**Background**

Surveyors, universities and small film firms want to lift their own camera over a site without hiring a helicopter. We plan to sell them an eight-rotor camera drone from our catalogue, about 100 a year.

**Goals**

- Lift a camera of up to 1 kg. Hold its horizon while the aircraft banks 25°, and aim it from 15° above the horizon to straight down, at 60°/s or more about each axis.
- Keep rotor shake out of the picture.
- Let the camera run through its whole travel while the aircraft stands on level, hard ground.
- With a 500 g camera: 4.7 kg at take-off, about 650 W in hover, and ten minutes of hover with a fifth of the charge left.
- For noise, rotors at no more than 5,000 rpm in hover.
- Land under control after one motor stops.
- Fly by hand or by stored waypoints, send a live picture down and release the shutter.

**Constraints**

- At most 1,500 mm across the turning propellers and 500 mm high.
- Stand on a 15° slope. Survive a 6 g landing, 35 N fore and aft on a foot that catches, and 3 g knocks on the camera.
- Outdoor use in dry weather, with the electronics covered against dew and sun.
- Camera: up to 95 wide, 70 high and 105 mm deep, with a 1/4-20 socket to ISO 1222.
- Customers' packs: 14.8 V, 5 Ah, 150 × 50 × 35 mm, 520 g, XT90 plugs.
- Parts and labour under €1,800 without camera and packs.
- We are a small instrument maker with an assembly room. Local firms weld, cast, mould, print, machine, cut and fold sheet, lay up composites, coat, and assemble electronics.

The designer's answer:

**Lift, span and flight time**

I start with the air. Four stacked pairs of propellers would make a smaller aircraft, but each lower propeller works in the wake of the upper one and wastes power. I have 1,500 mm to use, so all eight rotors go in one flat ring.

On a 500 mm radius the motors stand 2 × 500 × sin 22.5° = 383 mm apart. A 13-inch propeller, 330 mm across, leaves 53 mm between tips, and the span is 1,330 mm. A 15-inch one would leave under 2 mm. Moving the motors out to restore the gap would take the span to about 1,515 mm, over the limit.

Each motor lifts 17 N at its peak torque, 136 N in all. If one stops, the others can still balance roll, pitch and yaw with 17 N from the two nearest motors on each side, 14 N from the one opposite and 7 N from each of the last two: 4 × 17 + 14 + 2 × 7 = 96 N.

Ten minutes at 650 W takes 108 Wh. One pack gives 74 × 0.8 = 59 Wh and two give 118, so there are two, in parallel.

The cost target decides the structure. Carbon would suit its plates and tubes, but it costs several times as much as phenolic laminate and aluminium. I take laminate for the hub, bridges and panels, and aluminium for the arms, legs and gimbal. The price is weight, and it shows in the check.

An arm is a 20 mm tube of 7075 with a 0.5 mm wall. At full thrust it sees 17 × 401 / 146 = 47 MPa at the edge of its outer clamp. Two clamps, 44 mm apart, hold it between 3 mm hub plates of 210 mm diameter. A peg in the inner clamp sets the arm's reach and keeps its motor upright. The phase wires run inside the tube, and two of them cross in every second arm to reverse that rotor.

**Keeping the horizon, and staying off the ground**

The aircraft can yaw, so the camera needs only roll and tilt. A third axis would add weight and hang the camera lower.

For roll, a ring on rollers would leave the middle open but needs a large accurate track. I hang a straight beam at its middle on a 6 mm axle instead. Two 1.5 mm plates, 26 mm apart, form the beam and both side members. Each plate is cut in one piece, so the cut places both tilt bearings.

At 30° of roll, a 1 kg camera centred 130 mm under the axle asks 9.81 × 0.13 × 0.5 = 0.64 N m, and the frame adds perhaps 0.3. A standard servo gives 0.33 N m steadily, so direct drive fails. An 18-tooth pinion on a 90-tooth sector gives about 1.5 N m after losses, at 400 / 5 = 80°/s. A 350°/s servo would give 70, and only 70 × 0.79 = 55°/s with a 1 kg camera at full roll, under the 60 asked.

Tilt needs little steady torque, but a 3 g knock puts 35 N on the tray, 52 mm under the axis: 1.8 N m. The bare servo stalls at 1 N m. A 24 to 54 tooth belt raises that to about 2 N m after losses and gives 178°/s. A potentiometer on each driven axis closes the servo's loop, so play in the gears or belt stays out of the measurement.

The same knock bends the roll axle: 35 × 163 / 21 = 270 MPa. That is too much for soft stainless bar, so it is quenched and tempered 42CrMo4, which yields near 900 and leaves room for the notch at the collar and the nut's pull.

The lowest point at full roll is the video aerial's tip, 127 mm out and 162 mm down from the roll axis. It reaches 127 sin 30° + 162 cos 30° = 203.8 mm below the axis. I put the axis 209 mm above the ground, which leaves 5.2 mm, and that height sets the length of the legs.

Retracting legs would clear the view, but they add drives and weight. With the camera level, the fixed skids' front ends lie about 49° off the lens axis, outside most lenses' view. The legs and bridges form an arch through which the camera is fitted from the front.

Each leg is 3 mm 7075 plate. With 35 N fore and aft on the foot, the weakest section, halfway up the lower window, carries 35 × 122 / (13.9 × 3² / 6) = 205 MPa, against a yield near 500.

Rotor shake comes at about 75 Hz in hover. Rubber under the gimbal alone would carry little mass and bounce fast. I put both packs on the same sprung deck, on four buffers, and estimate a bounce of 30 to 40 Hz on a fixed frame, still to be tested. In flight the airframe, about as heavy as the deck, moves too and raises that by about √2, rather near the 75. The deck's forked plate stands on top of the buffers, so torn rubber can't drop the camera.

**Making a hundred a year**

Flat pieces are routed or laser-cut from files, with no tool to pay for. They ask only for rounded inside corners and holes drawn to size. The gimbal's blocks and pulleys are milled, its two gears hobbed, its axles and the propeller adapters turned.

Each aircraft takes 32 clamp halves and eight motor mounts, 3,200 and 800 a year. That carries moulds, so these pieces are glass-filled nylon with draft. The dome is ASA, which stands sunlight, vacuum-formed over one plug. An injection mould of that size would not pay at 100 a year.

Motors, speed controllers, servos, radios, bearings, belt and buffers are bought. The flight, navigation and distribution boards are our own.

**Wires, assembly and service**

The controllers lie in a ring on the upper plate, each over a window that leaves its underside open to air. The 5 V, 6 V and signal plugs on the flight board are of three different series, so a 5 V or 6 V lead can't enter a signal socket. The servo leads hang in a free loop between hub and beam, so that roll doesn't pull on them. The flight packs have no fuse of their own, so a short could set them alight. The distribution board therefore gives each pack a 100 A fuse, just above the 90 A of its plug, and a diode switch that keeps it from charging the other. If one pack drops out, the other can carry the hover, 900 / 14.8 = 61 A. Each speed controller has a 30 A fuse on the same board, so that a short in one should stop one motor and not eight, which is to be tested. The model shows this board bare, so the room for its fuses, switches and sensors is still to be checked. Two risks stay: nothing guards the packs' leads up to the board, and a short on the board itself can open both large fuses and drop the aircraft. Each pack needs a tough sleeve on its lead and a fuse at its socket, and the board an insulating cover. The model has none of these.

Arms are built first, with motors and wires. The hub closes over them on a flat jig and the boards follow. The gimbal goes on its deck, the deck into the landing gear, and the gear under the hub. Camera, dome, propellers and packs come last. Packs leave by straps and plugs. A leg comes off with six screws once its skid is drawn out. An arm is slower, because the dome and the hub's upper deck must come off first.

**What it meets and what it misses**

- Payload: met. With a 1 kg camera the aircraft weighs about 6.2 kg, and full thrust is 2.2 times that.
- Camera travel: met, with 30° of roll each way, 20° up and 90° down. With the camera aimed 15° up, though, the front propellers sweep within about 15° of the lens axis, so all but long lenses show them. Will the buyer take that? If not, the gimbal must move forward.
- Camera speed: met for tilt, 178°/s. Roll reaches 80°/s under light load; with a 1 kg camera at full roll, 0.94 N m against 4.5 at stall leaves about 80 × 0.79 = 63°/s. That is a twentieth over the 60 on an estimated load, so it isn't shown. It is to be tested, with a faster servo if it falls short.
- Rotor shake: not shown, to be tested. The deck may need softer buffers.
- Full travel on the ground: met, with 5.2 mm left on hard ground. Grass will touch the aerial.
- Take-off mass: missed. I estimate 5.7 kg with cables, not 4.7. Carbon arms and legs, which the model doesn't have, would save only about 0.67 × (1 − 1.55 / 2.8) = 0.3 kg, and carbon plates little. Would the buyer pay for that and accept 5.4 kg? At equal thickness a carbon leg may buckle sooner, so it must pass the landing test first.
- Hover power and time: missed. I estimate 900 W, so 118 / 900 gives eight minutes. A third pack would win back the time but adds another 520 g, and the deck has two bays. At 4.7 kg it would take 900 × (4.7 / 5.7)^1.5 = 670 W and last ten minutes, but at 5.4 kg it would take 830 W and last eight and a half, still a miss, so the buyer must be asked about that time and power as well.
- Rotor speed: about 7,000 × √(7 / 17) = 4,500 rpm, to be tested.
- One motor stopped: 96 N is 1.6 times the heaviest weight. Control is to be tested.
- Waypoints, live picture and shutter: all fitted, to be tested.
- Size: met, 1,330 mm across and 443 high.
- Camera and packs: met. The largest camera swings within 79 mm of the tilt axis, which lies 95 mm under the beam, and between cheeks 183 mm apart. The 35 mm packs have 47 mm under the hub. Thread and plugs match.
- Slope: met against tipping; the grip of the bare feet is to be tested. Even with the centre of mass as high as the arms, it tips at atan(108.5 / 333) = 18°.
- 6 g landing: missed at the deck, and the legs are to be tested. With a 1 kg camera it puts about 91 N on each foot; I expect a leg to buckle near 160 N. The feet are bare metal and cushion nothing. The buffers may give at 4 g, so the deck needs hard stops. The model doesn't have them, and their gap is to be found by test before release.
- Caught foot: the leg holds by the sum above; the whole gear is to be tested.
- 3 g knocks: the axle holds. A sideways knock asks 35 × 0.163 = 5.7 N m of the roll drive, over its 4.5 at stall, so that needs a stronger servo or a slipping pinion. The buffers may give at about 4 g, so the deck is to be tested.
- Weather: met at the hub, missed at the gimbal. The dome covers the boards, speed controllers and radios, but the servos, potentiometers and video transmitter hang in the open in their own cases. They need ASA hoods, which the model doesn't have; their room in the gimbal's swing has to be worked out before release. Dew, and heat under the dome, are to be tested.
- Cost: not costed, so the €1,800 is open until quotes are in, before release. Laminate, aluminium, standard servos and flat pieces without tools serve it.

One more weak spot: at full thrust the packs would give about 185 A, or 93 A through each 90 A plug. That is acceptable for seconds, not for a long climb. So the distribution board measures each pack's current and the flight board holds each plug to 90 A, which costs 2% of the thrust while the packs share evenly, and more when they don't.

design.py (build123d, millimetres) builds the pieces and their assembly, and ends with product, the parts list, where each made piece names the folder of its shop programs. Its other words: bodies: what moves as one, the first standing still; joins: how the copies of a body hold; joints: a tree, each at 0 in the pose drawn; couples: gears, screws, belts and cables; cables: drawn only; order: each copy with the way it comes from, and how far; show: about six seconds of the product at work; yearly: how many are made in a year; spec: the ratings, loads, sizes and flows of such a product; drives: what moves each axis; tools: tool points with their payload; balances: it walks, flies, swims or balances. Part 1 of 3:

FILE: design.py
"""Eight-rotor camera drone with arched landing gear and a two-axis servo gimbal. +y is forward."""

import math

from build123d import *


# ---- Plates and fasteners
PANEL_T, THIN, HUB_T = 1.5, 2, 3
CORNER = 2  # least inside radius of routed plates
CLEAR = {2: 2.2, 2.5: 2.7, 3: 3.4, 4: 4.5}  # clearance holes
PITCH = {2: 0.4, 2.5: 0.45, 3: 0.5, 4: 0.7, 5: 0.8, 6: 1, 6.35: 1.27}
BUTTON_HEAD = {3: (5.7, 1.65, 2), 4: (7.6, 2.2, 2.5)}  # ISO 7380: across, high, key
CAP_HEAD = {2: (3.8, 1.5), 2.5: (4.5, 2), 3: (5.5, 2.5)}  # ISO 4762: across, key
LOCK_NUT = {3: (5.5, 2.4, 4), 4: (7, 3.2, 5), 5: (8, 4.7, 6.2), 6: (10, 5.2, 7)}  # ISO 10511: flats, hexagon, height
CIRCLIP = {4: (3.8, 0.4, 2.2, 0.9, 1), 6: (5.7, 0.7, 2.7, 1.3, 1.2)}  # DIN 471: groove, thickness, lug, back, plier holes
CIRCLIP_PLAY = 0.1

# ---- Hub and arms
ARMS, ARM_Z, MOTOR_R = 8, 333, 500
ARM_STEP = 360 / ARMS
FRONT_ARMS = (1, 2)
TUBE_D, TUBE_WALL = 20, 0.5
TUBE_ROOT, TUBE_BUSH = 42, (16, 5, 1.2)  # the bush: bore, length, flange
HUB_D = 210
CLAMP_RADII, CLAMP_BOLTS = (51, 95), 28
CLAMP_H, CLAMP_GAP, CLAMP_W, CLAMP_WALL = 12, 0.3, 8.4, 2.6  # each half stands CLAMP_GAP off the tube's axis
PEG_D, PEG_H, PEG_HOLE = 3.8, 1.5, 4  # sets each arm's reach and keeps its motor upright
DRAFT = 1
HUB_UNDER, HUB_TOP = ARM_Z - CLAMP_H - HUB_T, ARM_Z + CLAMP_H + HUB_T
UPPER_HOLE, LOWER_HOLE, VENT_R, VENT_D = 38, 80, 77, 12  # cable ways
WIRE_SLOT_R, WIRE_SLOT = 35, (19, 12)
HUB_WINDOW_R, HUB_WINDOW = 73, (22, 28)

# ---- Motor mount, heights from the arm's axis
CUP_D, CUP_WALL, CUP_LOW, CUP_HIGH = 42.5, 2, -12, 10
CUP_SEAT, CUP_FLOOR, CUP_HOLE = -3, 3, 10
COLLAR_D, COLLAR_END = 22, 26
SPIGOT_D, SPIGOT_END, SPIGOT_BORE = TUBE_D - 2 * TUBE_WALL - 0.3, 58, 14.4  # the play is the epoxy's bond line
SPIGOT_SCREWS, SPIGOT_PILOT = (34, 54), 2.3
SPIGOT_POCKETS = [(26, 9), (44, 13)]  # middle and length
TUBE_L = MOTOR_R - COLLAR_END - TUBE_ROOT

# ---- Outrunner motor, heights from its base
MOTOR_D, MOTOR_H, MOTOR_FOOT, DRUM_TOP = 36, 36, 4.5, 28
MOTOR_HOLES = [(s * d / 2 * math.cos(a), s * d / 2 * math.sin(a)) for d, a in ((19, math.pi / 4), (25, -math.pi / 4)) for s in (1, -1)]  # M3 pairs 19 and 25
STATOR_D, STATOR_H, STATOR_Z, STATOR_TEETH, MAGNETS = 28, 14, 16, 12, 14
SHAFT_D, SHAFT_PILOT, BEARING_TUBE_D, BEARING_TUBE_H, MOTOR_BEARING = 4, 2, 12, 27, (9, 4)

# ---- Propeller and its fittings
ADAPTER_D, ADAPTER_H, ADAPTER_SCREW_R, ADAPTER_SINK = 24, 6, 8, (5, 3)
STUD_D, STUD_L, STUD_PLAIN, PILOT_DEEP = 6, 17.5, 8, 3
WASHER_D, WASHER_TOP, WASHER_H, WASHER_RIM, WASHER_BORE = 20, 12, 3, 1, 6.1
PROP_D, PROP_PITCH, PROP_HUB_D, PROP_HUB_H = 330, 114, 20, 7  # 13 x 4.5 inch
BLADE = [(5, 14, 5), (25, 20, 3.7), (45, 28, 2.9), (65, 31, 2.5), (85, 30, 2.2), (105, 27, 1.9), (125, 23, 1.6), (145, 17, 1.2), (PROP_D / 2, 7, 0.8)]  # radius, chord, thickness
PROP_HEADING = -11

# ---- Dome
DOME_R, DOME_CENTRE, DOME_RIM, DOME_TOP, DOME_BLEND, DOME_WALL = 110, 338, 347, 443, 40, 0.9
DOME_INNER = DOME_R - DOME_WALL
DOME_SCREW_RISE = 8.5  # degrees above the sphere's equator
POST_IN, POST_W, POST_H, POST_BOLT = 95, 22, 15, (99, 7)
RING_D, RING_BORE = 208, 189
INSERT_D, INSERT_L = 4, 4

# ---- Electronics under the dome
STACK_HOLES, STANDOFF_H, BOARD_T, BOARD_HOLE = 45, 15, 1.6, 3.2
BOARD_DAMPER = (8, 12)  # gel, 0.6 N/mm each: the 60 g on them bounce at 32 Hz and sway at 15; the rotors hover at 70 to 85
POWER_D, FLIGHT_W, NAV_W, BOARD_CORNER = 96, 74, 54, 3
POWER_Z = HUB_TOP + STANDOFF_H
DECK_Z = POWER_Z + BOARD_T + STANDOFF_H
FLIGHT_Z = DECK_Z + THIN + BOARD_DAMPER[1]
NAV_Z = FLIGHT_Z + BOARD_T + STANDOFF_H
GPS_Z = NAV_Z + BOARD_T + STANDOFF_H
DECK_W, DECK_SPAN, DECK_WING, TAP_R, TAP_GAP = 58, 140, 30, 42, 7
MODULE_R, MODULE = 59, (20, 36, 8)  # radios and regulators on the deck's wings
ESC_R, ESC, ESC_TIE_R = 76, (24, 40, 6), 83
ESC_LEAD, ESC_PAD, ESC_SIGNAL = (68, 15), (41, 4.5), (78, 0)  # along and across the arm
PACK_PAD, PACK_PAD_HOLE, ESC_PAD_HOLE = (6, 6), 4.4, 2.15
BULLET_D, BULLET_L, BULLET_SLEEVE, BULLET_PITCH, PHASE_GAP = 3.5, 8, (4.6, 10), 5, 3.2
PORT_R, PORT_STEP, PORT_PITCH = 32.5, 12, 2.54  # the flight board's sockets, up to five on each edge
NAV_PORT, GPS_PORT = 18, 22.5  # both take their plugs from the side
TIE_W, TIE_T, TIE_SLOT, TIE_LOCK = 2.5, 1, (6, 3.4), (4.5, 4.5, 3.5)

# ---- Landing gear: x and height
LEG_Y, SKID_X, SKID_Z, SKID_D, SKID_WALL, SKID_L = 107, 200, 10, 8, 0.6, 436
ARCH_R, ARCH_Z = 194, 61
SHIN = 15  # a straight stretch lengthens each leg, so that the cradle clears the ground in every pose
LEG_OUT, FOOT_R = 211, 7
LEG_T = 3
LEG_KNEE, LEG_SHOULDER, LEG_TOP = (LEG_OUT, 160), (154, 258), (50, 317)
LEG_ROOT, ROOT_WINDOW_AT, ROOT_WINDOW = 36, (50, 280), (14, 22)  # behind the bridge
UPPER_WINDOW, WINDOW_ARCH = [(73, 292), (141, 253), (112, 216), (73, 240)], 206
LOWER_WINDOW = [(189, 140), (206, 147), (206, 100), (198, 100)]
BRIDGE_W = 146
BRACKET_BOLT, BRIDGE_BOLTS, BRIDGE_HOLES = (44, 299), [(63, 257), (44, 260)], [(12, 290), (12, 273)]
PANEL_BARS = [(152, 247), (183, 173)]
BAR, BAR_L, BAR_HOLES, BAR_THREAD = 6, 2 * LEG_Y - LEG_T, 182, 8
ANGLE, ANGLE_DOWN, ANGLE_WALL, ANGLE_L = 30, 25, 1.5, 110
GROMMET_HOLE, GROMMET_D, GROMMET_LIP = 12, 14, 2
CAP_L, CAP_WALL, RUBBER_GRIP = 12, 0.8, 0.15
PANEL_SPAN = math.dist(*PANEL_BARS)
PANEL_L, PANEL_W = BAR_HOLES + 12, 88
VIDEO_PACK, VIDEO_PACK_Y = (72, 35, 18), -38
VIDEO_FUSE, VIDEO_PAD, VIDEO_STRAP_W = (5, 12, 3), (56, 26), 10
VIDEO_PLUG, VIDEO_PLUG_X, VIDEO_PLUG_Z, VIDEO_TIE_Z = (18, 12, 22), -22, 243, 260

# ---- Sprung deck: the gimbal hangs under it and both packs lie on it
DAMPER, DAMPER_PLATE, DAMPER_STUD, DAMPER_NUT = (10, 10), 1, 10, (6, 4)  # 38 N/mm each: the deck bounces at 30 Hz and nods at 14
LEDGE, LEDGE_WALL, LEDGE_L, LEDGE_Z = 25, 2.5, 16, 246.5
LEDGE_X = BRIDGE_BOLTS[0][0]
LEDGE_SCREW, DAMPER_Y = (LEDGE_X, 266), 87
GIMBAL_PLATE_T, SPINE_W, FORK_W, FORK_KNEE, EYE_D = 8, 12, 6, (36, DAMPER_Y), 11
GIMBAL_PLATE_Z = LEDGE_Z + LEDGE_WALL + DAMPER[1]
PACK, PACK_Y, STRAP_X = (150, 50, 35), 54, 56
TRAY_Z = GIMBAL_PLATE_Z + GIMBAL_PLATE_T
TRAY_WAIST, TRAY_WINDOW_X, TRAY_WINDOW, PAD_T, PAD = 36, 39, (44, 30), 1.5, (130, 44)
TRAY_SCREW_X, TRAY_EAR, TRAY_BOSS, TRAY_HORN = 38, 11, 9, 5
PACK_Z = TRAY_Z + THIN + PAD_T
STRAP_W, STRAP_T = 20, 1
SOCKET_X, SOCKET_Y, SOCKET, SOCKET_EARS, POLES = 76, -9, (22, 16, 11), 29, 11  # XT90

# ---- Gimbal: x and height from the roll axis
ROLL_Z, ROLL_POSE, ROLL_RANGE, ROLL_STOP = 209, 1.5, 30, 31  # the stop pin meets before the side members reach the cross bars
TILT_Z, TILT_RANGE, OVERRUN = -111, (-90, 20), 3  # the stop pin meets OVERRUN past the range
BEAM_GAP, FRAME_T = 26, 1.5
BEAM_FACE = BEAM_GAP / 2 + FRAME_T
BEAM_END, BEAM_TOP, BEAM_LOW, BEAM_WAIST = 118, 12, -16, 27
BEAM_SLOT_X, BEAM_SLOT_UP, BEAM_SLOT_LOW, BEAM_SLOT, BEAM_WEB = 56, 4, -7, (48, 5), 8  # a web across the upper slot takes a spacer
LEAD_W, LEAD_TIE_X, LEAD_TIE_Z = 3.9, 38, BEAM_SLOT_UP + BEAM_SLOT[1] / 2  # the servo leads are tied near the roll axis
CORNER_SCREWS = [(96, 4), (112, -8)]
SIDE_IN, SIDE_OUT, SIDE_TOP, SIDE_LOW = 101, 131, -15, -132
SIDE_WINDOW_AT, SIDE_WINDOW = (120, -86.5), (15, 15)
SIDE_SCREW_X, IDLE_SPACER = 126, (113, -80)
BLOCK_X, BLOCK_T, BLOCK_TOP, BLOCK_LOW, BLOCK_SCREWS = 101.5, 9, 15, -21, 22
HANGER_Y, HANGER_T, HANGER_W, HANGER_EYE, HANGER_SCREWS, HANGER_THREAD = BEAM_FACE + 3, 10, 22, 16, 12, 10
HANGER_H, HANGER_MID = GIMBAL_PLATE_Z - ROLL_Z, HANGER_Y + HANGER_T / 2
ROLL_HUB, ROLL_HUB_SCREWS = (36, 23), 28
ROLL_BEARING, TILT_BEARING = (6, 13, 5, 15, 1.1), (4, 10, 4, 11.6, 0.8)  # F686, MF104: bore, outside, width, flange, its width
PIN_D, PIN_L, ROLL_PIN, TILT_PIN_R = 4, 16, (11.5, -40), 16.5  # stop pins; roll: radius and angle
POT_HOLES, POT_D, POT_FOOT, POT_EAR, POT_H, POT_BORE, POT_FLAT = [(8.5, 6), (-8.5, -6)], 16, 2, 4, 7, 4, 1.5
END_PLAY, PRESS, SLIDE, BOND_GAP, LEAD_IN = 0.1, 0.03, 0.01, 0.02, 0.3
PIN_HOLE, ROLL_PIN_DEEP, END_THREAD, POT_THREAD = PIN_D - 0.02, 9, 8, 5.5

# ---- Standard servo, from its output's axis and the underside of its ears
SERVO_L, SERVO_W, SERVO_UP, SERVO_DOWN, SERVO_MID = 40.4, 20, 10, 26.7, -10.1
SERVO_EARS, SERVO_EAR_T, SERVO_HOLES, SERVO_COLLAR = 54.5, 2.5, (49.5, 10), 11.6
SPLINE_D, SPLINE_ROOT, SPLINE_TEETH, SPLINE_TOP, SPLINE_GRIP, SPLINE_PLAY = 5.9, 5.4, 25, 15.4, 3.4, 0.02
SERVO_ROWS = [SERVO_MID + s * SERVO_HOLES[0] / 2 for s in (-1, 1)]
WHEEL_SEAT = SPLINE_TOP - SPLINE_GRIP

# ---- Roll gearing, 5 to 1
MODULE_M, PINION_TEETH, SECTOR_TEETH, BACKLASH = 0.8, 18, 90, 0.05  # the servo is slid into mesh before its screws are tightened
PINION_W, SECTOR_W, SECTOR_HALF, SECTOR_SCREW = 6, 5, 38, 15
ROLL_CENTRES = MODULE_M * (PINION_TEETH + SECTOR_TEETH) / 2
AXLE_COLLAR, AXLE_THREAD = 8.4, 5
SET_FLAT, SET_FLAT_L, SET_SCREW_L = 2.5, 4, 12  # the set screw clocks the axle, and with it the potentiometer's zero

# ---- Tilt belt, HTD 3M, 2.25 to 1
BELT_PITCH, BELT_TEETH, BELT_W, BELT_LAND, BELT_BACK, BELT_CENTRES = 3, 75, 6, 0.38, 0.85, 52
SMALL_TEETH, LARGE_TEETH, PULLEY_W, FLANGE_T, FLANGE_RISE, GROOVE_W, GROOVE_DEEP = 24, 54, 8, 1, 1.5, 1.9, 1.3
BELT_TAKE_UP = 3  # the servo slides in slots of the frame
PULLEY_BORE, PULLEY_SCREW_R, PULLEY_SLOT, TOOTH_ROUND = 8, 8.5, 9, 0.25
PILOT_FLAT, PILOT_RELIEF = 3, (2, 2.3, 1.2)  # the D bore clocks the drive axle; its corners' relief: x, y, radius

# ---- Camera cradle, heights from the tilt axis
CHEEK_RIGHT, CHEEK_LEFT, CHEEK_T, CHEEK_HEAD, CHEEK_STEM = 87, -96, 4, 13, 16
CHEEK_DROP, CHEEK_FOOT, CHEEK_SCREWS, CHEEK_THREAD = 52, (50, 12, 8), 36, 7.5
CHEEK_STEP = CHEEK_FOOT[1] + 5 - CHEEK_DROP  # where the foot thins to the stem
CRADLE_T, CRADLE_W, CRADLE_H, CRADLE_BEND, CRADLE_TAPER = 1.5, 58, 8, 1.5, (8, 4)
CRADLE_L, CRADLE_MID = CHEEK_RIGHT - CHEEK_LEFT + 2 * CHEEK_FOOT[2] + 2, (CHEEK_LEFT + CHEEK_RIGHT) / 2
CRADLE_TAKE_UP = 1.5
TRIPOD_SLOT, TRIPOD_SLOT_Y, TRIPOD_SLOT_STEP = (16, 6.6), -8, 18  # travel fore and aft, and width
TRIPOD_D, TRIPOD_PROUD, TRIPOD_SOCKET = 6.35, 4.5, 5.5  # ISO 1222, 1/4-20
TRIPOD_L = CRADLE_T + PAD_T + TRIPOD_PROUD
TILT_SERVO_X = CHEEK_RIGHT + CHEEK_T + PULLEY_W + FLANGE_T + WHEEL_SEAT
TILT_SERVO_Z = TILT_Z + BELT_CENTRES
SERVO_BAR, SERVO_BAR_THREAD = (18, 8), 7
CAMERA_X, CAMERA_Y, CAMERA_DEEP, CAMERA_PAD = -12, -12, 44, (80, 36)  # set back to balance, and so that the lens clears the ground
CAMERA_BACK = [(-44, 0), (46, 0), (46, 38), (40, 52), (22, 65), (-20, 54), (-44, 52)]
CAMERA_BUTTONS = [(6, 46), (31, 46), (37, 34), (37, 23)]
CAMERA_JACK, TRIGGER_Z, TRIGGER_W = (-22, -30, 6), 18, 20
TRANSMITTER, TRANSMITTER_X = (16, 20, 44), -123
AERIAL_D, AERIAL_L = 7, 30  # the short kind of 5.8 GHz stub, which clears the ground at full roll
TRANSMITTER_TIE = (TRANSMITTER_X + (TRANSMITTER[0] + TIE_T) / 2, SIDE_LOW + TRANSMITTER[2] / 2)

ON_BASE = (Align.CENTER, Align.CENTER, Align.MIN)
HANGING = (Align.CENTER, Align.CENTER, Align.MAX)
X, Y, Z = Vector(1, 0, 0), Vector(0, 1, 0), Vector(0, 0, 1)


# ================================================================ Shared sketches

def polar(radius, degrees):
    return radius * math.cos(math.radians(degrees)), radius * math.sin(math.radians(degrees))


def both_sides(*points):
    return [(side * x, y) for side in (1, -1) for x, y in points]


def half_section(points):
    """The half section of a round piece, as (radius, height) corners."""
    with BuildSketch(Plane.XZ) as section:
        Polygon(*points, align=None)
    return section.sketch


def outline(points):
    """A polygon that faces up, whichever way round its corners are listed."""
    area = sum(a[0] * b[1] - a[1] * b[0] for a, b in zip(points, [*points[1:], points[0]]))
    with BuildSketch() as shape:
        Polygon(*(points if area > 0 else points[::-1]), align=None)
    return shape.sketch


def clamp_holes():
    """The bolts of the arm clamps, arm by arm."""
    spots = [(Rot(0, 0, ARM_STEP * (k + 0.5)) * Pos(r, side * CLAMP_BOLTS / 2)).position for k in range(ARMS) for r in CLAMP_RADII for side in (1, -1)]
    return [(p.X, p.Y) for p in spots]


def bracket_holes():
    """Those clamp bolts that also hold a gear bracket."""
    return [(x, y) for x, y in clamp_holes() if abs(y) > BAR_L / 2 - ANGLE]


def post_holes():
    spots = [(Rot(0, 0, 90 * k) * Pos(POST_BOLT[0], side * POST_BOLT[1])).position for k in range(4) for side in (1, -1)]
    return [(p.X, p.Y) for p in spots]


def spline_points(play=0):
    """The 25-tooth spline of a standard servo."""
    return [polar((SPLINE_ROOT if k % 2 else SPLINE_D) / 2 + play, 180 * k / SPLINE_TEETH) for k in range(2 * SPLINE_TEETH)]


def gear(teeth):
    """Involute spur teeth of 20 degrees, one of them on +x."""
    pitch = MODULE_M * teeth / 2
    base, root, tip = pitch * math.cos(math.radians(20)), pitch - 1.25 * MODULE_M, pitch + MODULE_M
    involute = lambda r: math.tan(math.acos(base / r)) - math.acos(base / r)
    start = max(base, root)
    flank = [(r, math.degrees((math.pi * MODULE_M / 2 - BACKLASH) / (2 * pitch) + involute(pitch) - involute(r))) for r in (start, (start + tip) / 2, tip)]
    with BuildSketch() as wheel:
        with BuildLine():
            for k in range(teeth):
                middle = 360 * k / teeth
                for side in (-1, 1):
                    ThreePointArc(*[polar(r, middle + side * half) for r, half in flank])
                    if root < start:
                        Line(polar(root, middle + side * flank[0][1]), polar(start, middle + side * flank[0][1]))
                Line(polar(tip, middle - flank[2][1]), polar(tip, middle + flank[2][1]))
                Line(polar(root, middle + flank[0][1]), polar(root, middle + 360 / teeth - flank[0][1]))
        make_face()
    return wheel.sketch


def pitch_radius(teeth):
    return teeth * BELT_PITCH / (2 * math.pi)


def flange_radius(teeth):
    return round(pitch_radius(teeth) + FLANGE_RISE)


def pulley_teeth(teeth):
    """HTD 3M grooves, one of them on +x."""
    outside = pitch_radius(teeth) - BELT_LAND
    with BuildSketch() as wheel:
        Circle(outside)
        with PolarLocations(outside, teeth):
            SlotOverall(2 * GROOVE_DEEP, GROOVE_W, mode=Mode.SUBTRACT)
        fillet(wheel.vertices().filter_by(lambda v: math.hypot(v.X, v.Y) > outside - 0.01), TOOTH_ROUND)
    return wheel.sketch


def stop_slot(radius, first, last, width):
    """A curved slot in which a stop pin runs from angle first to angle last."""
    short = math.degrees((width - PIN_D) / 2 / radius)
    first, last = first + short, last - short
    with BuildSketch() as slot:
        SlotArc(Edge.make_three_point_arc(polar(radius, first), polar(radius, (first + last) / 2), polar(radius, last)), width)
    return slot.sketch


# ================================================================ Hub and arms

def hub_disc(hole):
    with BuildSketch() as disc:
        Circle(HUB_D / 2)
        Circle(hole / 2, mode=Mode.SUBTRACT)
        with Locations(*clamp_holes()):
            Circle(CLEAR[3] / 2, mode=Mode.SUBTRACT)
        with PolarLocations(VENT_R, ARMS):
            Circle(VENT_D / 2, mode=Mode.SUBTRACT)
        with PolarLocations(HUB_WINDOW_R, ARMS, ARM_STEP / 2):
            RectangleRounded(*HUB_WINDOW, 5, mode=Mode.SUBTRACT)
    return disc.sketch


def make_lower_plate():
    with BuildPart() as plate:
        with BuildSketch():
            add(hub_disc(LOWER_HOLE))
            with Locations((SOCKET_X, SOCKET_Y), (-SOCKET_X, -SOCKET_Y)), GridLocations(SOCKET_EARS, 0, 2, 1):
                Circle(CLEAR[3] / 2, mode=Mode.SUBTRACT)
        extrude(amount=HUB_T)
    return plate.part


def make_upper_plate():
    with BuildPart() as plate:
        with BuildSketch():
            add(hub_disc(UPPER_HOLE))
            with PolarLocations(WIRE_SLOT_R, ARMS, ARM_STEP / 2):
                RectangleRounded(*WIRE_SLOT, 3, mode=Mode.SUBTRACT)
            with PolarLocations(ESC_TIE_R, ARMS, ARM_STEP / 2), GridLocations(0, ESC[1] + TIE_SLOT[1], 1, 2):
                SlotOverall(*TIE_SLOT, mode=Mode.SUBTRACT)
            with GridLocations(STACK_HOLES, STACK_HOLES, 2, 2):
                Circle(CLEAR[3] / 2, mode=Mode.SUBTRACT)
            with Locations(*post_holes()):
                Circle(CLEAR[3] / 2, mode=Mode.SUBTRACT)
        extrude(amount=HUB_T)
    return plate.part


def clamp_body():
    """A saddle and a web between two bolt columns, before its bores."""
    high, lean = CLAMP_H - CLAMP_GAP, math.tan(math.radians(DRAFT))
    with BuildPart() as body:
        with BuildSketch(Plane.XY.offset(CLAMP_GAP)):
            Rectangle(CLAMP_W - 0.6, CLAMP_BOLTS)
        extrude(amount=high, taper=3 * DRAFT)
        Cylinder(TUBE_D / 2 + CLAMP_WALL, CLAMP_W, rotation=(0, 90, 0), mode=Mode.INTERSECT)
        with BuildSketch(Plane.XY.offset(CLAMP_GAP)):
            Rectangle(CLAMP_WALL, CLAMP_BOLTS)
        extrude(amount=high, taper=DRAFT)
        with Locations((0, 0, CLAMP_GAP)), GridLocations(0, CLAMP_BOLTS, 1, 2):
            Cone(CLAMP_W / 2, CLAMP_W / 2 - high * lean, high, align=ON_BASE)
    return body.part


def clamp_bores():
    with BuildPart() as bores:
        Cylinder(TUBE_D / 2, 2 * CLAMP_W, rotation=(0, 90, 0))
        with GridLocations(0, CLAMP_BOLTS, 1, 2):
            Cone(CLEAR[3] / 2 + 0.15, CLEAR[3] / 2, CLAMP_H, align=ON_BASE)
    return bores.part


def make_arm_clamp():
    """Half a clamp. The tube's axis is x."""
    with BuildPart() as clamp:
        add(clamp_body())
        add(clamp_bores(), mode=Mode.SUBTRACT)
    return clamp.part


def root_peg():
    with BuildPart() as peg:
        with BuildSketch(Plane.XY.offset(TUBE_D / 2)):
            Circle(PEG_D / 2)
        extrude(amount=-PEG_H, taper=2 * DRAFT)
        chamfer(peg.edges().sort_by(Axis.Z)[0], LEAD_IN)
        with Locations((0, 0, TUBE_D / 2)):
            Cylinder(PEG_D / 2, CLAMP_WALL / 2, align=ON_BASE)
    return peg.part


def make_root_saddle():
    """The clamp half under an arm's root; its peg enters the tube."""
    with BuildPart() as saddle:
        add(make_arm_clamp())
        add(root_peg())
    return saddle.part


def make_arm():
    """Along x from its root; the holes underneath take the root saddle's peg and the mount's screws."""
    with BuildPart() as arm:
        with BuildSketch(Plane.YZ):
            Circle(TUBE_D / 2)
            Circle(TUBE_D / 2 - TUBE_WALL, mode=Mode.SUBTRACT)
        extrude(amount=TUBE_L)
        with Locations(*[(MOTOR_R - TUBE_ROOT - x, 0) for x in SPIGOT_SCREWS]):
            Cylinder(1.5, TUBE_D, align=HANGING, mode=Mode.SUBTRACT)
        with Locations((CLAMP_RADII[0] - TUBE_ROOT, 0)):
            Cylinder(PEG_HOLE / 2, TUBE_D, align=HANGING, mode=Mode.SUBTRACT)
    return arm.part


def cup_rooms():
    """The motor's room above the mount's floor and the screw heads' room under it."""
    bore, lean, under = CUP_D / 2 - CUP_WALL, math.tan(math.radians(DRAFT)), CUP_SEAT - CUP_FLOOR
    with BuildPart() as rooms:
        with Locations((0, 0, CUP_SEAT)):
            Cone(bore, bore + 20 * lean, 20, align=ON_BASE)
        with Locations((0, 0, under)):
            Cone(bore + 20 * lean, bore, 20, align=HANGING)
    return rooms.part


def wire_way(length=SPIGOT_END):
    """The flat-floored bore of the mount's spigot, out to that distance from the motor's axis."""
    start, lean = CUP_D / 2 - CUP_WALL - 2, math.tan(math.radians(DRAFT / 2))
    with BuildPart() as way:
        for x in (start, length):
            with BuildSketch(Plane.YZ.offset(-x)):
                Circle(SPIGOT_BORE / 2 + (x - start) * lean)
                with Locations((0, CUP_SEAT + 0.4 - (x - start) * lean)):
                    Rectangle(TUBE_D, TUBE_D, align=(Align.CENTER, Align.MAX), mode=Mode.SUBTRACT)
        loft(ruled=True)
    return way.part


def mount_body():
    """A cup round the motor, with a collar and a spigot that plugs into the arm at -x."""
    lean, r = math.tan(math.radians(DRAFT)), CUP_D / 2
    with BuildPart() as body:
        revolve(half_section([(0, CUP_LOW), (r + CUP_LOW * lean, CUP_LOW), (r, 0), (r - CUP_HIGH * lean, CUP_HIGH), (0, CUP_HIGH)]))
        with BuildSketch():
            Polygon((0, 0), (0, COLLAR_D / 2), (-COLLAR_END, COLLAR_D / 2), (-COLLAR_END, SPIGOT_D / 2), (1 - SPIGOT_END, SPIGOT_D / 2),
                    (-SPIGOT_END, SPIGOT_D / 2 - 0.6), (-SPIGOT_END, 0), align=None)
        revolve(axis=Axis.X)
        split(bisect_by=Plane.XY.offset(CUP_HIGH), keep=Keep.BOTTOM)
    return body.part


def mount_holes():
    """All that is cored from underneath"""
    with BuildPart() as holes:
        with BuildSketch():
            Circle(CUP_HOLE / 2)
            with Locations(*MOTOR_HOLES):
                Circle(CLEAR[3] / 2)
            with PolarLocations(14, 4):  # cooling air and drains
                Circle(2.5)
            with Locations(*[(-x, 0) for x in SPIGOT_SCREWS]):
                Circle(SPIGOT_PILOT / 2)
        extrude(amount=CUP_LOW)
        for middle, length in SPIGOT_POCKETS:  # they thin the floor beside the screws
            with BuildSketch(Plane.XY.offset(CUP_LOW)), Locations((-middle, 0)):
                RectangleRounded(length, 9, 2)
            extrude(amount=7, taper=2 * DRAFT)
    return holes.part


def make_motor_mount():
    with BuildPart() as mount:
        add(mount_body())
        for hollow in (cup_rooms(), wire_way(), mount_holes()):
            add(hollow, mode=Mode.SUBTRACT)
    return mount.part


# ================================================================ Motors and propellers

def make_motor_base():
    with BuildPart() as base:
        Cylinder(MOTOR_D / 2 - 0.5, MOTOR_FOOT, align=ON_BASE)
        with PolarLocations(16, 3, -90, 270):  # air inlets; the leads leave at -x
            Hole(5)
        Cylinder(BEARING_TUBE_D / 2, BEARING_TUBE_H, align=ON_BASE)
        Hole(MOTOR_BEARING[0] / 2 - 0.6)
        with Locations((0, 0, 0), (0, 0, BEARING_TUBE_H - MOTOR_BEARING[1])):
            Cylinder(MOTOR_BEARING[0] / 2, MOTOR_BEARING[1], align=ON_BASE, mode=Mode.SUBTRACT)
        with Locations(*MOTOR_HOLES):
            Hole(1.5)
    return base.part


def make_motor_stator():
    with BuildPart() as stator:
        with BuildSketch(Plane.XY.offset(STATOR_Z)):
            Circle(STATOR_D / 2)
            Circle(BEARING_TUBE_D / 2, mode=Mode.SUBTRACT)
            with PolarLocations(STATOR_D / 2, STATOR_TEETH, 180 / STATOR_TEETH):
                Rectangle(11, 0.8, mode=Mode.SUBTRACT)
        extrude(amount=STATOR_H / 2, both=True)
        with Locations((0, 0, STATOR_Z)), PolarLocations(10.5, STATOR_TEETH):  # coils
            Box(4.6, 3.4, STATOR_H + 5)
    return stator.part


def make_motor_bearing():
    with BuildPart() as bearing:
        Cylinder(MOTOR_BEARING[0] / 2, MOTOR_BEARING[1], align=ON_BASE)
        Hole(SHAFT_D / 2 + 0.02)
    return bearing.part


def make_motor_drum():
    with BuildPart() as drum:
        with BuildSketch(Plane.XY.offset(DRUM_TOP)):
            Circle(MOTOR_D / 2)
            Circle(MOTOR_D / 2 - 1.5, mode=Mode.SUBTRACT)
        extrude(amount=MOTOR_FOOT + 1 - DRUM_TOP)
        with Locations((0, 0, STATOR_Z)), PolarLocations(STATOR_D / 2 + 1.5, MAGNETS):
            Box(2.4, 5, STATOR_H + 1)
    return drum.part


def make_motor_cap():
    with BuildPart() as cap:
        revolve(half_section([(SHAFT_D / 2, DRUM_TOP), (5, DRUM_TOP), (5, DRUM_TOP + 2), (13, DRUM_TOP + 2), (16, DRUM_TOP), (MOTOR_D / 2, DRUM_TOP),
                              (MOTOR_D / 2, DRUM_TOP + 2.5), (ADAPTER_D / 2, MOTOR_H), (SHAFT_D / 2, MOTOR_H)]))
        with PolarLocations(14.6, 6, 30):  # cooling windows
            Hole(2.2)
        with PolarLocations(ADAPTER_SCREW_R, 3):
            Hole(1.25)
    return cap.part


def make_motor_shaft():
    """With its circlip under the lower bearing."""
    with BuildPart() as shaft:
        with Locations((0, 0, -2)):
            Cylinder(SHAFT_D / 2, MOTOR_H + SHAFT_PILOT + 2, align=ON_BASE)
        chamfer(shaft.edges().filter_by(GeomType.CIRCLE), 0.3)
        with Locations((0, 0, -END_PLAY)):
            Cylinder(3.5, 0.6, align=HANGING)
        with Locations((0, 0, DRUM_TOP)):
            Cylinder(2.8, DRUM_TOP - BEARING_TUBE_H - END_PLAY, align=HANGING)
    return shaft.part


def make_propeller_adapter():
    with BuildPart() as adapter:
        Cylinder(ADAPTER_D / 2, ADAPTER_H, align=ON_BASE)
        Cylinder(STUD_D / 2, ADAPTER_H + STUD_L, align=ON_BASE)  # M6
        chamfer(adapter.edges().sort_by(Axis.Z)[-1], 0.7)
        Cylinder(SHAFT_D / 2, PILOT_DEEP, align=ON_BASE, mode=Mode.SUBTRACT)
        with Locations((0, 0, ADAPTER_H)), PolarLocations(ADAPTER_SCREW_R, 3):
            CounterBoreHole(CLEAR[2.5] / 2, ADAPTER_SINK[0] / 2, ADAPTER_SINK[1])
    return adapter.part


def make_cone_washer():
    with BuildPart() as washer:
        revolve(half_section([(WASHER_BORE / 2, 0), (WASHER_D / 2, 0), (WASHER_D / 2, WASHER_RIM), (WASHER_TOP / 2, WASHER_H), (WASHER_BORE / 2, WASHER_H)]))
    return washer.part


def make_propeller(hand):
    """hand 1 lifts when it turns anticlockwise seen from above, -1 clockwise."""
    with BuildPart() as blade:
        for radius, chord, thick in BLADE:
            twist = min(math.degrees(math.atan(PROP_PITCH / (2 * math.pi * radius))), radius)  # eased into the hub
            with BuildSketch(Plane(Pos(radius, 0, PROP_HUB_H / 2) * Rot(hand * twist, 0, 0) * Plane.YZ.location)):
                with BuildLine():
                    nose, tail = (hand * chord / 2, 0), (-hand * chord / 2, 0)
                    for rise in (0.6 * thick, -0.4 * thick):  # back and face
                        Bezier(nose, (nose[0], 1.2 * rise), (-0.1 * hand * chord, 1.45 * rise), tail)
                make_face()
        loft()
    with BuildPart() as propeller:
        Cylinder(PROP_HUB_D / 2, PROP_HUB_H, align=ON_BASE, rotation=(0, 0, 90))
        for turn in (0, 180):
            add(blade.part, rotation=(0, 0, turn))
        Hole(STUD_D / 2 + 0.05)
    return propeller.part


# ================================================================ Dome

def dome_section(inset, low=DOME_RIM):
    """Half the dome's solid section, that far inside its skin, about the sphere's centre."""
    r, z0, z1 = DOME_R - inset, low - DOME_CENTRE, DOME_TOP - DOME_CENTRE - inset
    rim, crown = (math.sqrt(r * r - z0 * z0), z0), (math.sqrt(r * r - z1 * z1), z1)
    with BuildSketch(Plane.XZ) as section:
        with BuildLine():
            Polyline(crown, (0, z1), (0, z0), rim)
            RadiusArc(rim, crown, -r)
        make_face()
        fillet(section.vertices().sort_by_distance(crown)[0], DOME_BLEND - inset)
    return section.sketch


def dome_screw_places(radius):
    """On the sphere of that radius, z pointing out."""
    return [Rot(0, 0, 90 * k) * Rot(0, 90 - DOME_SCREW_RISE, 0) * Pos(0, 0, radius) for k in range(4)]


def make_dome():
    with BuildPart() as dome:
        revolve(dome_section(0).rotate(Axis.Z, 45))
        revolve(dome_section(DOME_WALL, DOME_RIM - 1).rotate(Axis.Z, 45), mode=Mode.SUBTRACT)
        with Locations(*dome_screw_places(DOME_R)):
            Cylinder(CLEAR[3] / 2, 6, mode=Mode.SUBTRACT)
    return dome.part


def make_dome_post():
    """About the dome's centre; its outer face is the dome's inside."""
    with BuildPart() as post:
        with BuildSketch(Plane.XY.offset(HUB_TOP - DOME_CENTRE)):
            with Locations((POST_IN, 0)):
                RectangleRounded(POST_W, POST_W, 2, align=(Align.MIN, Align.CENTER))
        extrude(amount=POST_H)
        Sphere(DOME_INNER, rotation=(0, 0, 90), mode=Mode.INTERSECT)
        with Locations(*post_holes()[:2]):
            Cylinder(CLEAR[3] / 2, DOME_R, mode=Mode.SUBTRACT)
        with Locations(dome_screw_places(DOME_INNER)[0]):
            Cylinder(INSERT_D / 2, 2 * INSERT_L + 5, mode=Mode.SUBTRACT)
    return post.part


def make_dome_ring():
    with BuildPart() as ring:
        Cylinder(RING_D / 2, THIN, align=ON_BASE)
        Hole(RING_BORE / 2)
        with Locations(*post_holes()):
            Hole(CLEAR[3] / 2)
    return ring.part


# ================================================================ Electronics

def stack_board(width):
    with BuildSketch() as board:
        RectangleRounded(width, width, BOARD_CORNER)
        with GridLocations(STACK_HOLES, STACK_HOLES, 2, 2):
            Circle(BOARD_HOLE / 2, mode=Mode.SUBTRACT)
    return board.sketch


def make_distribution_board():
    with BuildPart() as board:
        Cylinder(POWER_D / 2, BOARD_T, align=ON_BASE)
        with GridLocations(STACK_HOLES, STACK_HOLES, 2, 2):
            Hole(BOARD_HOLE / 2)
        with GridLocations(2 * PACK_PAD[0], 2 * PACK_PAD[1], 2, 2):
            Hole(PACK_PAD_HOLE / 2)
        with PolarLocations(ESC_PAD[0], ARMS, ARM_STEP / 2), GridLocations(0, 2 * ESC_PAD[1], 1, 2):
            Hole(ESC_PAD_HOLE / 2)
    return board.part


def make_flight_board():
    with BuildPart() as board:
        extrude(stack_board(FLIGHT_W), BOARD_T)
    return board.part


def make_navigation_board():
    with BuildPart() as board:
        extrude(stack_board(NAV_W), BOARD_T)
    return board.part


def make_satellite_receiver():
    with BuildPart() as receiver:
        extrude(stack_board(NAV_W), BOARD_T)
        with BuildSketch(Plane.XY.offset(BOARD_T)):
            RectangleRounded(25, 25, 2)  # patch aerial
            with Locations((0, GPS_PORT)):
                Rectangle(10, 5)  # socket
        extrude(amount=4)
    return receiver.part


def make_insulating_deck():
    with BuildPart() as deck:
        with BuildSketch() as shape:
            Rectangle(DECK_W, DECK_W)
            Rectangle(DECK_SPAN, DECK_WING)
            Rectangle(DECK_WING, DECK_SPAN)
            fillet(shape.vertices(), 4)
            with PolarLocations(TAP_R, 4):
                SlotOverall(16, 7, rotation=90, mode=Mode.SUBTRACT)
            with GridLocations(STACK_HOLES, STACK_HOLES, 2, 2):
                Circle(CLEAR[3] / 2, mode=Mode.SUBTRACT)
        extrude(amount=THIN)
    return deck.part


def make_block(size, edge):
    """A sleeved or cased unit with rounded edges, standing on z = 0."""
    with BuildPart() as block:
        Box(*size, align=ON_BASE)
        fillet(block.edges(), edge)
    return block.part


def make_speed_controller():
    with BuildPart() as controller:
        add(make_block(ESC, 1))
        with Locations((-6, 0, ESC[2] + 3.5)):  # capacitor
            Cylinder(4, 20, rotation=(90, 0, 0))
        with Locations((-ESC[0] / 2, 0, ESC[2] / 2)), GridLocations(0, BULLET_PITCH, 1, 3):
            Cylinder(BULLET_D / 2, 2 * BULLET_L + 1, rotation=(0, 90, 0), mode=Mode.SUBTRACT)
    return controller.part


def make_motor_plug():
    """One sleeved bullet along x: it passes through the mount and the arm with its lead."""
    with BuildPart() as plug:
        with Locations(Plane.YZ):
            Cylinder(BULLET_SLEEVE[0] / 2, BULLET_SLEEVE[1], align=HANGING)
            Cylinder(BULLET_D / 2, BULLET_L, align=ON_BASE)
    return plug.part


def make_arm_bush():
    """Keeps the motor's leads off the sawn edge of the tube."""
    bore, length, flange = TUBE_BUSH
    with BuildPart() as bush:
        with Locations(Plane.YZ):
            Cylinder(TUBE_D / 2, flange, align=HANGING)
            Cylinder(TUBE_D / 2 - TUBE_WALL + RUBBER_GRIP, length, align=ON_BASE)
            Hole(bore / 2)
    return bush.part


def make_band(width, thick, across, high, lock):
    """A strap or cable tie drawn tight round a bundle that runs along x and stands on z = 0."""
    with BuildPart() as band:
        with BuildSketch(Plane.YZ):
            with Locations((0, high / 2)):
                RectangleRounded(across + 2 * thick, high + 2 * thick, thick)
                Rectangle(across, high, mode=Mode.SUBTRACT)
        extrude(amount=width / 2, both=True)
        with Locations((0, across / 4, high)):
            Box(*lock, align=ON_BASE)
    return band.part


def make_battery_socket():
    """XT90 with two tapped ears, hanging from z = 0; the plug comes from -y."""
    with BuildPart() as socket:
        Box(*SOCKET, align=HANGING)
        chamfer(socket.edges().filter_by(Axis.Y).group_by(Axis.Z)[0], 2)
        with BuildSketch():
            SlotCenterToCenter(SOCKET_EARS, 7)
        extrude(amount=-6)
        with GridLocations(SOCKET_EARS, 0, 2, 1):
            Hole(1.5)
        with Locations((0, -SOCKET[1] / 2, -SOCKET[2] / 2)):
            Box(SOCKET[0] - 4, 16, SOCKET[2] - 4, mode=Mode.SUBTRACT)
    return socket.part


def make_battery_plug():
    with BuildPart() as plug:
        Box(*SOCKET, align=HANGING)
        chamfer(plug.edges().filter_by(Axis.Y).group_by(Axis.Z)[0], 2)
        with Locations((0, SOCKET[1] / 2, -SOCKET[2] / 2)):
            Box(SOCKET[0] - 4 + 2 * PRESS, 15, SOCKET[2] - 4 + 2 * PRESS)
    return plug.part


# ================================================================ Landing gear

def make_leg():
    with BuildPart() as leg:
        with BuildSketch() as shape:
            add(outline([(LEG_OUT, 0), LEG_KNEE, LEG_SHOULDER, LEG_TOP, (LEG_ROOT, LEG_TOP[1]), (LEG_ROOT, 0)]))
            with Locations((0, ARCH_Z - SHIN / 2)):
                SlotCenterToCenter(SHIN, 2 * ARCH_R, rotation=90, mode=Mode.SUBTRACT)
            fillet(shape.vertices().group_by(Axis.Y)[0], FOOT_R)
            fillet(shape.vertices().filter_by(lambda v: v.Y > 2 * ARCH_Z), 3)
            with Locations((SKID_X, SKID_Z)):
                Circle(GROMMET_HOLE / 2, mode=Mode.SUBTRACT)
            with Locations(BRACKET_BOLT, *BRIDGE_BOLTS, *PANEL_BARS):
                Circle(CLEAR[3] / 2, mode=Mode.SUBTRACT)
            with Locations(LEDGE_SCREW):  # M3
                Circle(1.5, mode=Mode.SUBTRACT)
            with Locations(ROOT_WINDOW_AT):
                RectangleRounded(*ROOT_WINDOW, 5, mode=Mode.SUBTRACT)
        extrude(amount=LEG_T)
        with BuildSketch() as windows:
            add(outline(UPPER_WINDOW))
            with Locations((0, ARCH_Z)):
                Circle(WINDOW_ARCH, mode=Mode.SUBTRACT)
            add(outline(LOWER_WINDOW))
            fillet(windows.vertices(), CORNER)
        extrude(amount=LEG_T, mode=Mode.SUBTRACT)
    return leg.part


def make_bridge():
    with BuildPart() as bridge:
        with BuildSketch() as shape:
            add(outline([(LEG_SHOULDER[0], ARCH_Z), LEG_SHOULDER, LEG_TOP, (-LEG_TOP[0], LEG_TOP[1]), (-LEG_SHOULDER[0], LEG_SHOULDER[1]), (-LEG_SHOULDER[0], ARCH_Z)]))
            Rectangle(BRIDGE_W, 2 * ARM_Z, mode=Mode.INTERSECT)
            with Locations((0, ARCH_Z)):
                Circle(ARCH_R, mode=Mode.SUBTRACT)
            fillet(shape.vertices(), 3)
            with Locations(*both_sides(BRACKET_BOLT, *BRIDGE_BOLTS), *BRIDGE_HOLES):
                Circle(CLEAR[3] / 2, mode=Mode.SUBTRACT)
            with Locations((VIDEO_PLUG_X, VIDEO_TIE_Z)), GridLocations(VIDEO_PLUG[0] + TIE_T, 0, 2, 1):  # for the video connector's tie
                Circle(TIE_SLOT[1] / 2, mode=Mode.SUBTRACT)
        extrude(amount=THIN)
    return bridge.part


def make_gear_bracket():
    """An angle along x, its heel at the origin: one leg under the hub (+y), the other inside the legs (+z, downward when fitted)."""
    with BuildPart() as bracket:
        with BuildSketch(Plane.YZ):
            Rectangle(ANGLE, ANGLE_WALL, align=Align.MIN)
            Rectangle(ANGLE_WALL, ANGLE_DOWN, align=Align.MIN)
        extrude(amount=ANGLE_L / 2, both=True)
        with Locations(*[(x, BAR_L / 2 - y) for x, y in bracket_holes() if y > 0]):
            Hole(CLEAR[3] / 2)
        with Locations(Plane.XZ), Locations(*both_sides((BRACKET_BOLT[0], HUB_UNDER - BRACKET_BOLT[1]))):
            Hole(CLEAR[3] / 2)
    return bracket.part


def make_damper_ledge():
    """An angle along x, its heel at the origin: one leg under a damper (+y), the other up the inside of a leg (+z)."""
    with BuildPart() as ledge:
        with BuildSketch(Plane.YZ):
            Rectangle(LEDGE, LEDGE_WALL, align=Align.MIN)
            Rectangle(LEDGE_WALL, LEDGE, align=Align.MIN)
        extrude(amount=LEDGE_L / 2, both=True)
        with Locations((0, BAR_L / 2 - DAMPER_Y)):
            Hole(CLEAR[4] / 2)
        with Locations(Plane.XZ), Locations(*[(0, z - LEDGE_Z) for x, z in (BRIDGE_BOLTS[0], LEDGE_SCREW)]):
            Hole(CLEAR[3] / 2)
    return ledge.part


def tapped_hole(d, thread):
    """A blind tapped hole down from z = 0, with the drill's run-on and point."""
    core, deep = (d - PITCH[d]) / 2, thread + 3 * PITCH[d]
    with BuildPart() as hole:
        revolve(half_section([(0, 0), (0, -deep - 0.6 * core), (core, -deep), (core, -thread), (d / 2, -thread), (d / 2, 0)]))
    return hole.part

def tapped_both_ends(length):
    """A hole along z, drilled right through and tapped M3 from each end."""
    with BuildPart() as hole:
        Cylinder((3 - PITCH[3]) / 2, length)
        with Locations((0, 0, (length - END_THREAD) / 2), (0, 0, (END_THREAD - length) / 2)):
            Cylinder(1.5, END_THREAD)
    return hole.part


def make_cross_bar():
    """Along y, tapped M3 in both ends and twice across."""
    with BuildPart() as bar:
        Box(BAR, BAR_L, BAR)
        with GridLocations(0, BAR_HOLES, 1, 2):
            Hole(1.5)
        with Locations(*[Plane((0, side * BAR_L / 2, 0), z_dir=side * Y) for side in (1, -1)]):
            add(tapped_hole(3, BAR_THREAD), mode=Mode.SUBTRACT)
    return bar.part


def make_side_panel():
    with BuildPart() as panel:
        with BuildSketch():
            RectangleRounded(PANEL_W, PANEL_L, 4)
            with GridLocations(PANEL_SPAN, BAR_HOLES, 2, 2):
                Circle(CLEAR[3] / 2, mode=Mode.SUBTRACT)
            with GridLocations(0, 2 * VIDEO_PACK_Y, 1, 2), GridLocations(0, VIDEO_PACK[1] + TIE_SLOT[1], 1, 2):
                SlotOverall(VIDEO_STRAP_W + 4, TIE_SLOT[1], mode=Mode.SUBTRACT)
            with GridLocations(0, 75, 1, 3):
                RectangleRounded(64, 24, 6, mode=Mode.SUBTRACT)
        extrude(amount=PANEL_T)
    return panel.part


def make_skid():
    with BuildPart() as skid:
        Cylinder(SKID_D / 2, SKID_L)
        Hole(SKID_D / 2 - SKID_WALL)
    return skid.part


def make_grommet(panel):
    with BuildPart() as grommet:
        with Locations((0, 0, (panel + GROMMET_LIP) / 2), (0, 0, -(panel + GROMMET_LIP) / 2)):
            Cylinder(GROMMET_D / 2, GROMMET_LIP)
        fillet(grommet.edges(), 0.8)
        Cylinder(GROMMET_HOLE / 2, panel)
        Hole(SKID_D / 2 - RUBBER_GRIP)
    return grommet.part


def make_skid_cap():
    with BuildPart() as cap:
        with Locations((0, 0, 2)):
            Cylinder(SKID_D / 2 + CAP_WALL, CAP_L, align=HANGING)
        fillet(cap.edges().sort_by(Axis.Z)[-1], 2)
        Cylinder(SKID_D / 2 - RUBBER_GRIP, CAP_L, align=HANGING, mode=Mode.SUBTRACT)
    return cap.part


def tray_screws():
    return [(0, 0), *both_sides((TRAY_SCREW_X, DAMPER_Y), (TRAY_SCREW_X, -DAMPER_Y))]


def make_battery_tray():
    """Waisted between the packs, where the beam swings up. The straps go round its four wings, inside the horns at their ends."""
    with BuildPart() as tray:
        with BuildSketch() as shape:
            Rectangle(TRAY_WAIST, 2 * PACK_Y)
            with GridLocations(0, 2 * PACK_Y, 1, 2):
                Rectangle(PACK[0] - 10, PACK[1])
            with GridLocations(2 * STRAP_X + STRAP_W + 2 * CORNER + TRAY_HORN, 2 * PACK_Y, 2, 2):
                Rectangle(TRAY_HORN, PACK[1] + 2 * TRAY_HORN)
            with GridLocations(2 * TRAY_SCREW_X, 2 * DAMPER_Y - TRAY_EAR, 2, 2):
                Rectangle(TRAY_EAR, 2 * TRAY_EAR)
            fillet(shape.vertices(), CORNER)
            with GridLocations(2 * TRAY_WINDOW_X, 2 * PACK_Y, 2, 2):
                RectangleRounded(*TRAY_WINDOW, 6, mode=Mode.SUBTRACT)
            with GridLocations(0, 2 * HANGER_MID, 1, 2):  # over the post's screws, either way round
                RectangleRounded(HANGER_W, HANGER_T + 2, 3, mode=Mode.SUBTRACT)
            with Locations(*tray_screws()):
                Circle(CLEAR[3] / 2, mode=Mode.SUBTRACT)
        extrude(amount=THIN)
    return tray.part


def make_battery_pad():
    with BuildPart() as pad:
        with BuildSketch():
            RectangleRounded(*PAD, 4)
            with GridLocations(2 * TRAY_WINDOW_X, 0, 2, 1):
                RectangleRounded(*TRAY_WINDOW, 6, mode=Mode.SUBTRACT)
        extrude(amount=PAD_T)
    return pad.part


def make_video_pad():
    with BuildPart() as pad:
        with BuildSketch():
            RectangleRounded(*VIDEO_PAD, 4)
        extrude(amount=PAD_T)
    return pad.part


# ================================================================ Gimbal: roll

def make_gimbal_plate():
    """A spine that forks to a damper at each leg, round the straps. It stands on the dampers, so that it can't fall if their rubber tears."""
    with BuildPart() as plate:
        with BuildSketch() as shape:
            with BuildLine():
                FilletPolyline((0, HANGER_Y), FORK_KNEE, (LEDGE_X, DAMPER_Y), radius=FORK_W)
                offset(amount=FORK_W / 2)
            make_face()
            for x, d in ((TRAY_SCREW_X, TRAY_BOSS), (LEDGE_X, EYE_D)):
                with Locations((x, DAMPER_Y)):
                    Circle(d / 2)
            mirror(about=Plane.YZ)
            mirror(about=Plane.XZ)
            Rectangle(SPINE_W, 2 * (HANGER_Y + HANGER_T))
            with Locations((0, HANGER_MID)):  # the post's seat
                SlotOverall(HANGER_W + 4, HANGER_T + 4)
            offset(amount=CORNER)
            offset(amount=-CORNER)
            with Locations(*both_sides((HANGER_SCREWS / 2, HANGER_MID))):
                Circle(CLEAR[4] / 2, mode=Mode.SUBTRACT)
            with GridLocations(2 * LEDGE_X, 2 * DAMPER_Y, 2, 2):  # M4
                Circle(2, mode=Mode.SUBTRACT)
            with Locations(*tray_screws()):  # M3
                Circle(1.5, mode=Mode.SUBTRACT)
        extrude(amount=GIMBAL_PLATE_T)
    return plate.part


def make_roll_post():
    """The roll axis is z; y is up."""
    with BuildPart() as post:
        with BuildSketch() as shape:
            Circle(HANGER_EYE)
            Rectangle(HANGER_W, HANGER_H, align=(Align.CENTER, Align.MIN))
            fillet(shape.vertices().filter_by(lambda v: 1 < v.Y < HANGER_EYE), 6)
            Circle(ROLL_BEARING[0] / 2, mode=Mode.SUBTRACT)
            add(stop_slot(ROLL_PIN[0], ROLL_PIN[1] - ROLL_STOP, ROLL_PIN[1] + ROLL_STOP, PIN_D + 0.6), mode=Mode.SUBTRACT)
            with Locations((0, SECTOR_SCREW)):
                Circle(1.5, mode=Mode.SUBTRACT)
        extrude(amount=HANGER_T)
        with Locations(*[Plane((side * HANGER_SCREWS / 2, HANGER_H, HANGER_T / 2), z_dir=Y) for side in (1, -1)]):
            add(tapped_hole(4, HANGER_THREAD), mode=Mode.SUBTRACT)
        with Locations(Plane((0, 0, HANGER_T / 2), z_dir=-X)):  # M4 set screw
            Cylinder(2, HANGER_EYE + 1, align=ON_BASE, mode=Mode.SUBTRACT)
    return post.part


def roll_axle_steps():
    """(diameter, where it ends) along the roll axis from the beam's middle, the potentiometer's end first."""
    bore, face = ROLL_BEARING[0], BEAM_GAP / 2 + ROLL_BEARING[4]
    nut = HANGER_Y + HANGER_T + SECTOR_W
    return -BEAM_FACE - POT_H - 0.5, [(POT_BORE - SLIDE, -face - 1.8), (bore - SLIDE, face), (AXLE_COLLAR, HANGER_Y), (bore - 0.02, nut - 2.5), (AXLE_THREAD, nut + 8)]


def stepped(start, steps, lead=LEAD_IN):
    """The half section of a stepped shaft, with a lead-in at each end and on each shoulder that enters a bore."""
    points, largest = [(0, start)], steps.index(max(steps))
    for k, (d, end) in enumerate(steps):
        points += [(d / 2 - lead, start), (d / 2, start + lead)] if k < largest else [(d / 2, start)]
        points += [(d / 2, end - lead), (d / 2 - lead, end)] if k > largest else [(d / 2, end)]
        start = end
    return [*points, (0, start)]


def clip_groove(shaft, wall, way):
    """Where a circlip's groove lies along its axle: from the wall nearest the bearing, that way."""
    return sorted((wall, wall + way * (CIRCLIP[shaft][1] + CIRCLIP_PLAY)))


def groove_ring(shaft, low, high):
    with BuildPart() as ring:
        with BuildSketch(Plane.XY.offset(low)):
            Circle(shaft)
            Circle(CIRCLIP[shaft][0] / 2, mode=Mode.SUBTRACT)
        extrude(amount=high - low)
    return ring.part


ROLL_CLIP_Y, TILT_CLIP_X = -BEAM_GAP / 2 - ROLL_BEARING[4], BLOCK_X + TILT_BEARING[2] - TILT_BEARING[4]
ROLL_GROOVE = clip_groove(ROLL_BEARING[0], ROLL_CLIP_Y, -1)
DRIVE_GROOVE, IDLE_GROOVE = (clip_groove(TILT_BEARING[0], TILT_CLIP_X - abs(x), 1) for x in (CHEEK_RIGHT, CHEEK_LEFT))


def make_roll_axle():
    start, steps = roll_axle_steps()
    with BuildPart() as axle:
        revolve(half_section(stepped(start, steps)))
        add(groove_ring(ROLL_BEARING[0], *ROLL_GROOVE), mode=Mode.SUBTRACT)
        with Locations((SET_FLAT, 0, HANGER_MID)):
            Box(AXLE_COLLAR, AXLE_COLLAR, SET_FLAT_L, align=(Align.MIN, Align.CENTER, Align.CENTER), mode=Mode.SUBTRACT)
        with Locations((POT_FLAT, 0, start)):
            Box(POT_BORE, POT_BORE, steps[0][1] - start - 0.2, align=(Align.MIN, Align.CENTER, Align.MIN), mode=Mode.SUBTRACT)
    return axle.part


def sector_blank():
    tip = MODULE_M * (SECTOR_TEETH / 2 + 1)
    with BuildSketch() as blank:
        with BuildLine():
            ThreePointArc(polar(tip, -SECTOR_HALF), (tip, 0), polar(tip, SECTOR_HALF))
            Polyline(polar(tip, SECTOR_HALF), polar(tip - 6, SECTOR_HALF), (8, 10), (5, SECTOR_SCREW + 5), (-8, SECTOR_SCREW + 5), (-8, -8), (8, -8),
                     polar(tip - 6, -SECTOR_HALF), polar(tip, -SECTOR_HALF))
        make_face()
        fillet(blank.vertices().filter_by(lambda v: math.hypot(v.X, v.Y) < tip - 1), 4.5)
    return blank.sketch


def make_roll_sector():
    with BuildPart() as sector:
        with BuildSketch():
            add(sector_blank())
            add(gear(SECTOR_TEETH), mode=Mode.INTERSECT)
            Circle(ROLL_BEARING[0] / 2, mode=Mode.SUBTRACT)
            with Locations((0, SECTOR_SCREW)):
                Circle(CLEAR[3] / 2, mode=Mode.SUBTRACT)
        extrude(amount=SECTOR_W)
    return sector.part


def make_roll_pinion():
    with BuildPart() as pinion:
        extrude(gear(PINION_TEETH), PINION_W, dir=Z)
        extrude(outline(spline_points(SPLINE_PLAY)), SPLINE_GRIP, mode=Mode.SUBTRACT)
        Hole(CLEAR[3] / 2)
    return pinion.part


def make_roll_hub():
    """One reamed bore carries both bearings. The stop pin enters at z = 0, the potentiometer's screws at the top."""
    with BuildPart() as hub:
        with BuildSketch():
            RectangleRounded(*ROLL_HUB, 10)
            Circle((ROLL_BEARING[1] + BOND_GAP) / 2, mode=Mode.SUBTRACT)
        extrude(amount=BEAM_GAP)
        chamfer(hub.edges().filter_by(lambda edge: edge.is_closed), LEAD_IN)
        with Locations((0, 0, BEAM_GAP / 2)), GridLocations(ROLL_HUB_SCREWS, 0, 2, 1):
            add(tapped_both_ends(BEAM_GAP), mode=Mode.SUBTRACT)
        with Locations(polar(*ROLL_PIN)):
            Cylinder(PIN_HOLE / 2, ROLL_PIN_DEEP, align=ON_BASE, mode=Mode.SUBTRACT)
        with Locations((0, 0, BEAM_GAP)), Locations(*POT_HOLES):
            add(tapped_hole(2, POT_THREAD), mode=Mode.SUBTRACT)
    return hub.part


def roll_servo_holes():
    return [(row - ROLL_CENTRES, side * SERVO_HOLES[1] / 2) for row in SERVO_ROWS for side in (1, -1)]


def block_screws(x=BLOCK_X + BLOCK_T / 2):
    return [(x, TILT_Z + side * BLOCK_SCREWS / 2) for side in (1, -1)]


def servo_bar_screws():
    return [(SIDE_SCREW_X, TILT_SERVO_Z - row) for row in SERVO_ROWS]


def side_spacers():
    """The last two stand outside the tilt potentiometer."""
    return [*both_sides(*CORNER_SCREWS), (BEAM_SLOT_X, BEAM_SLOT_UP), (-IDLE_SPACER[0], IDLE_SPACER[1]), *block_screws(SIDE_SCREW_X)]
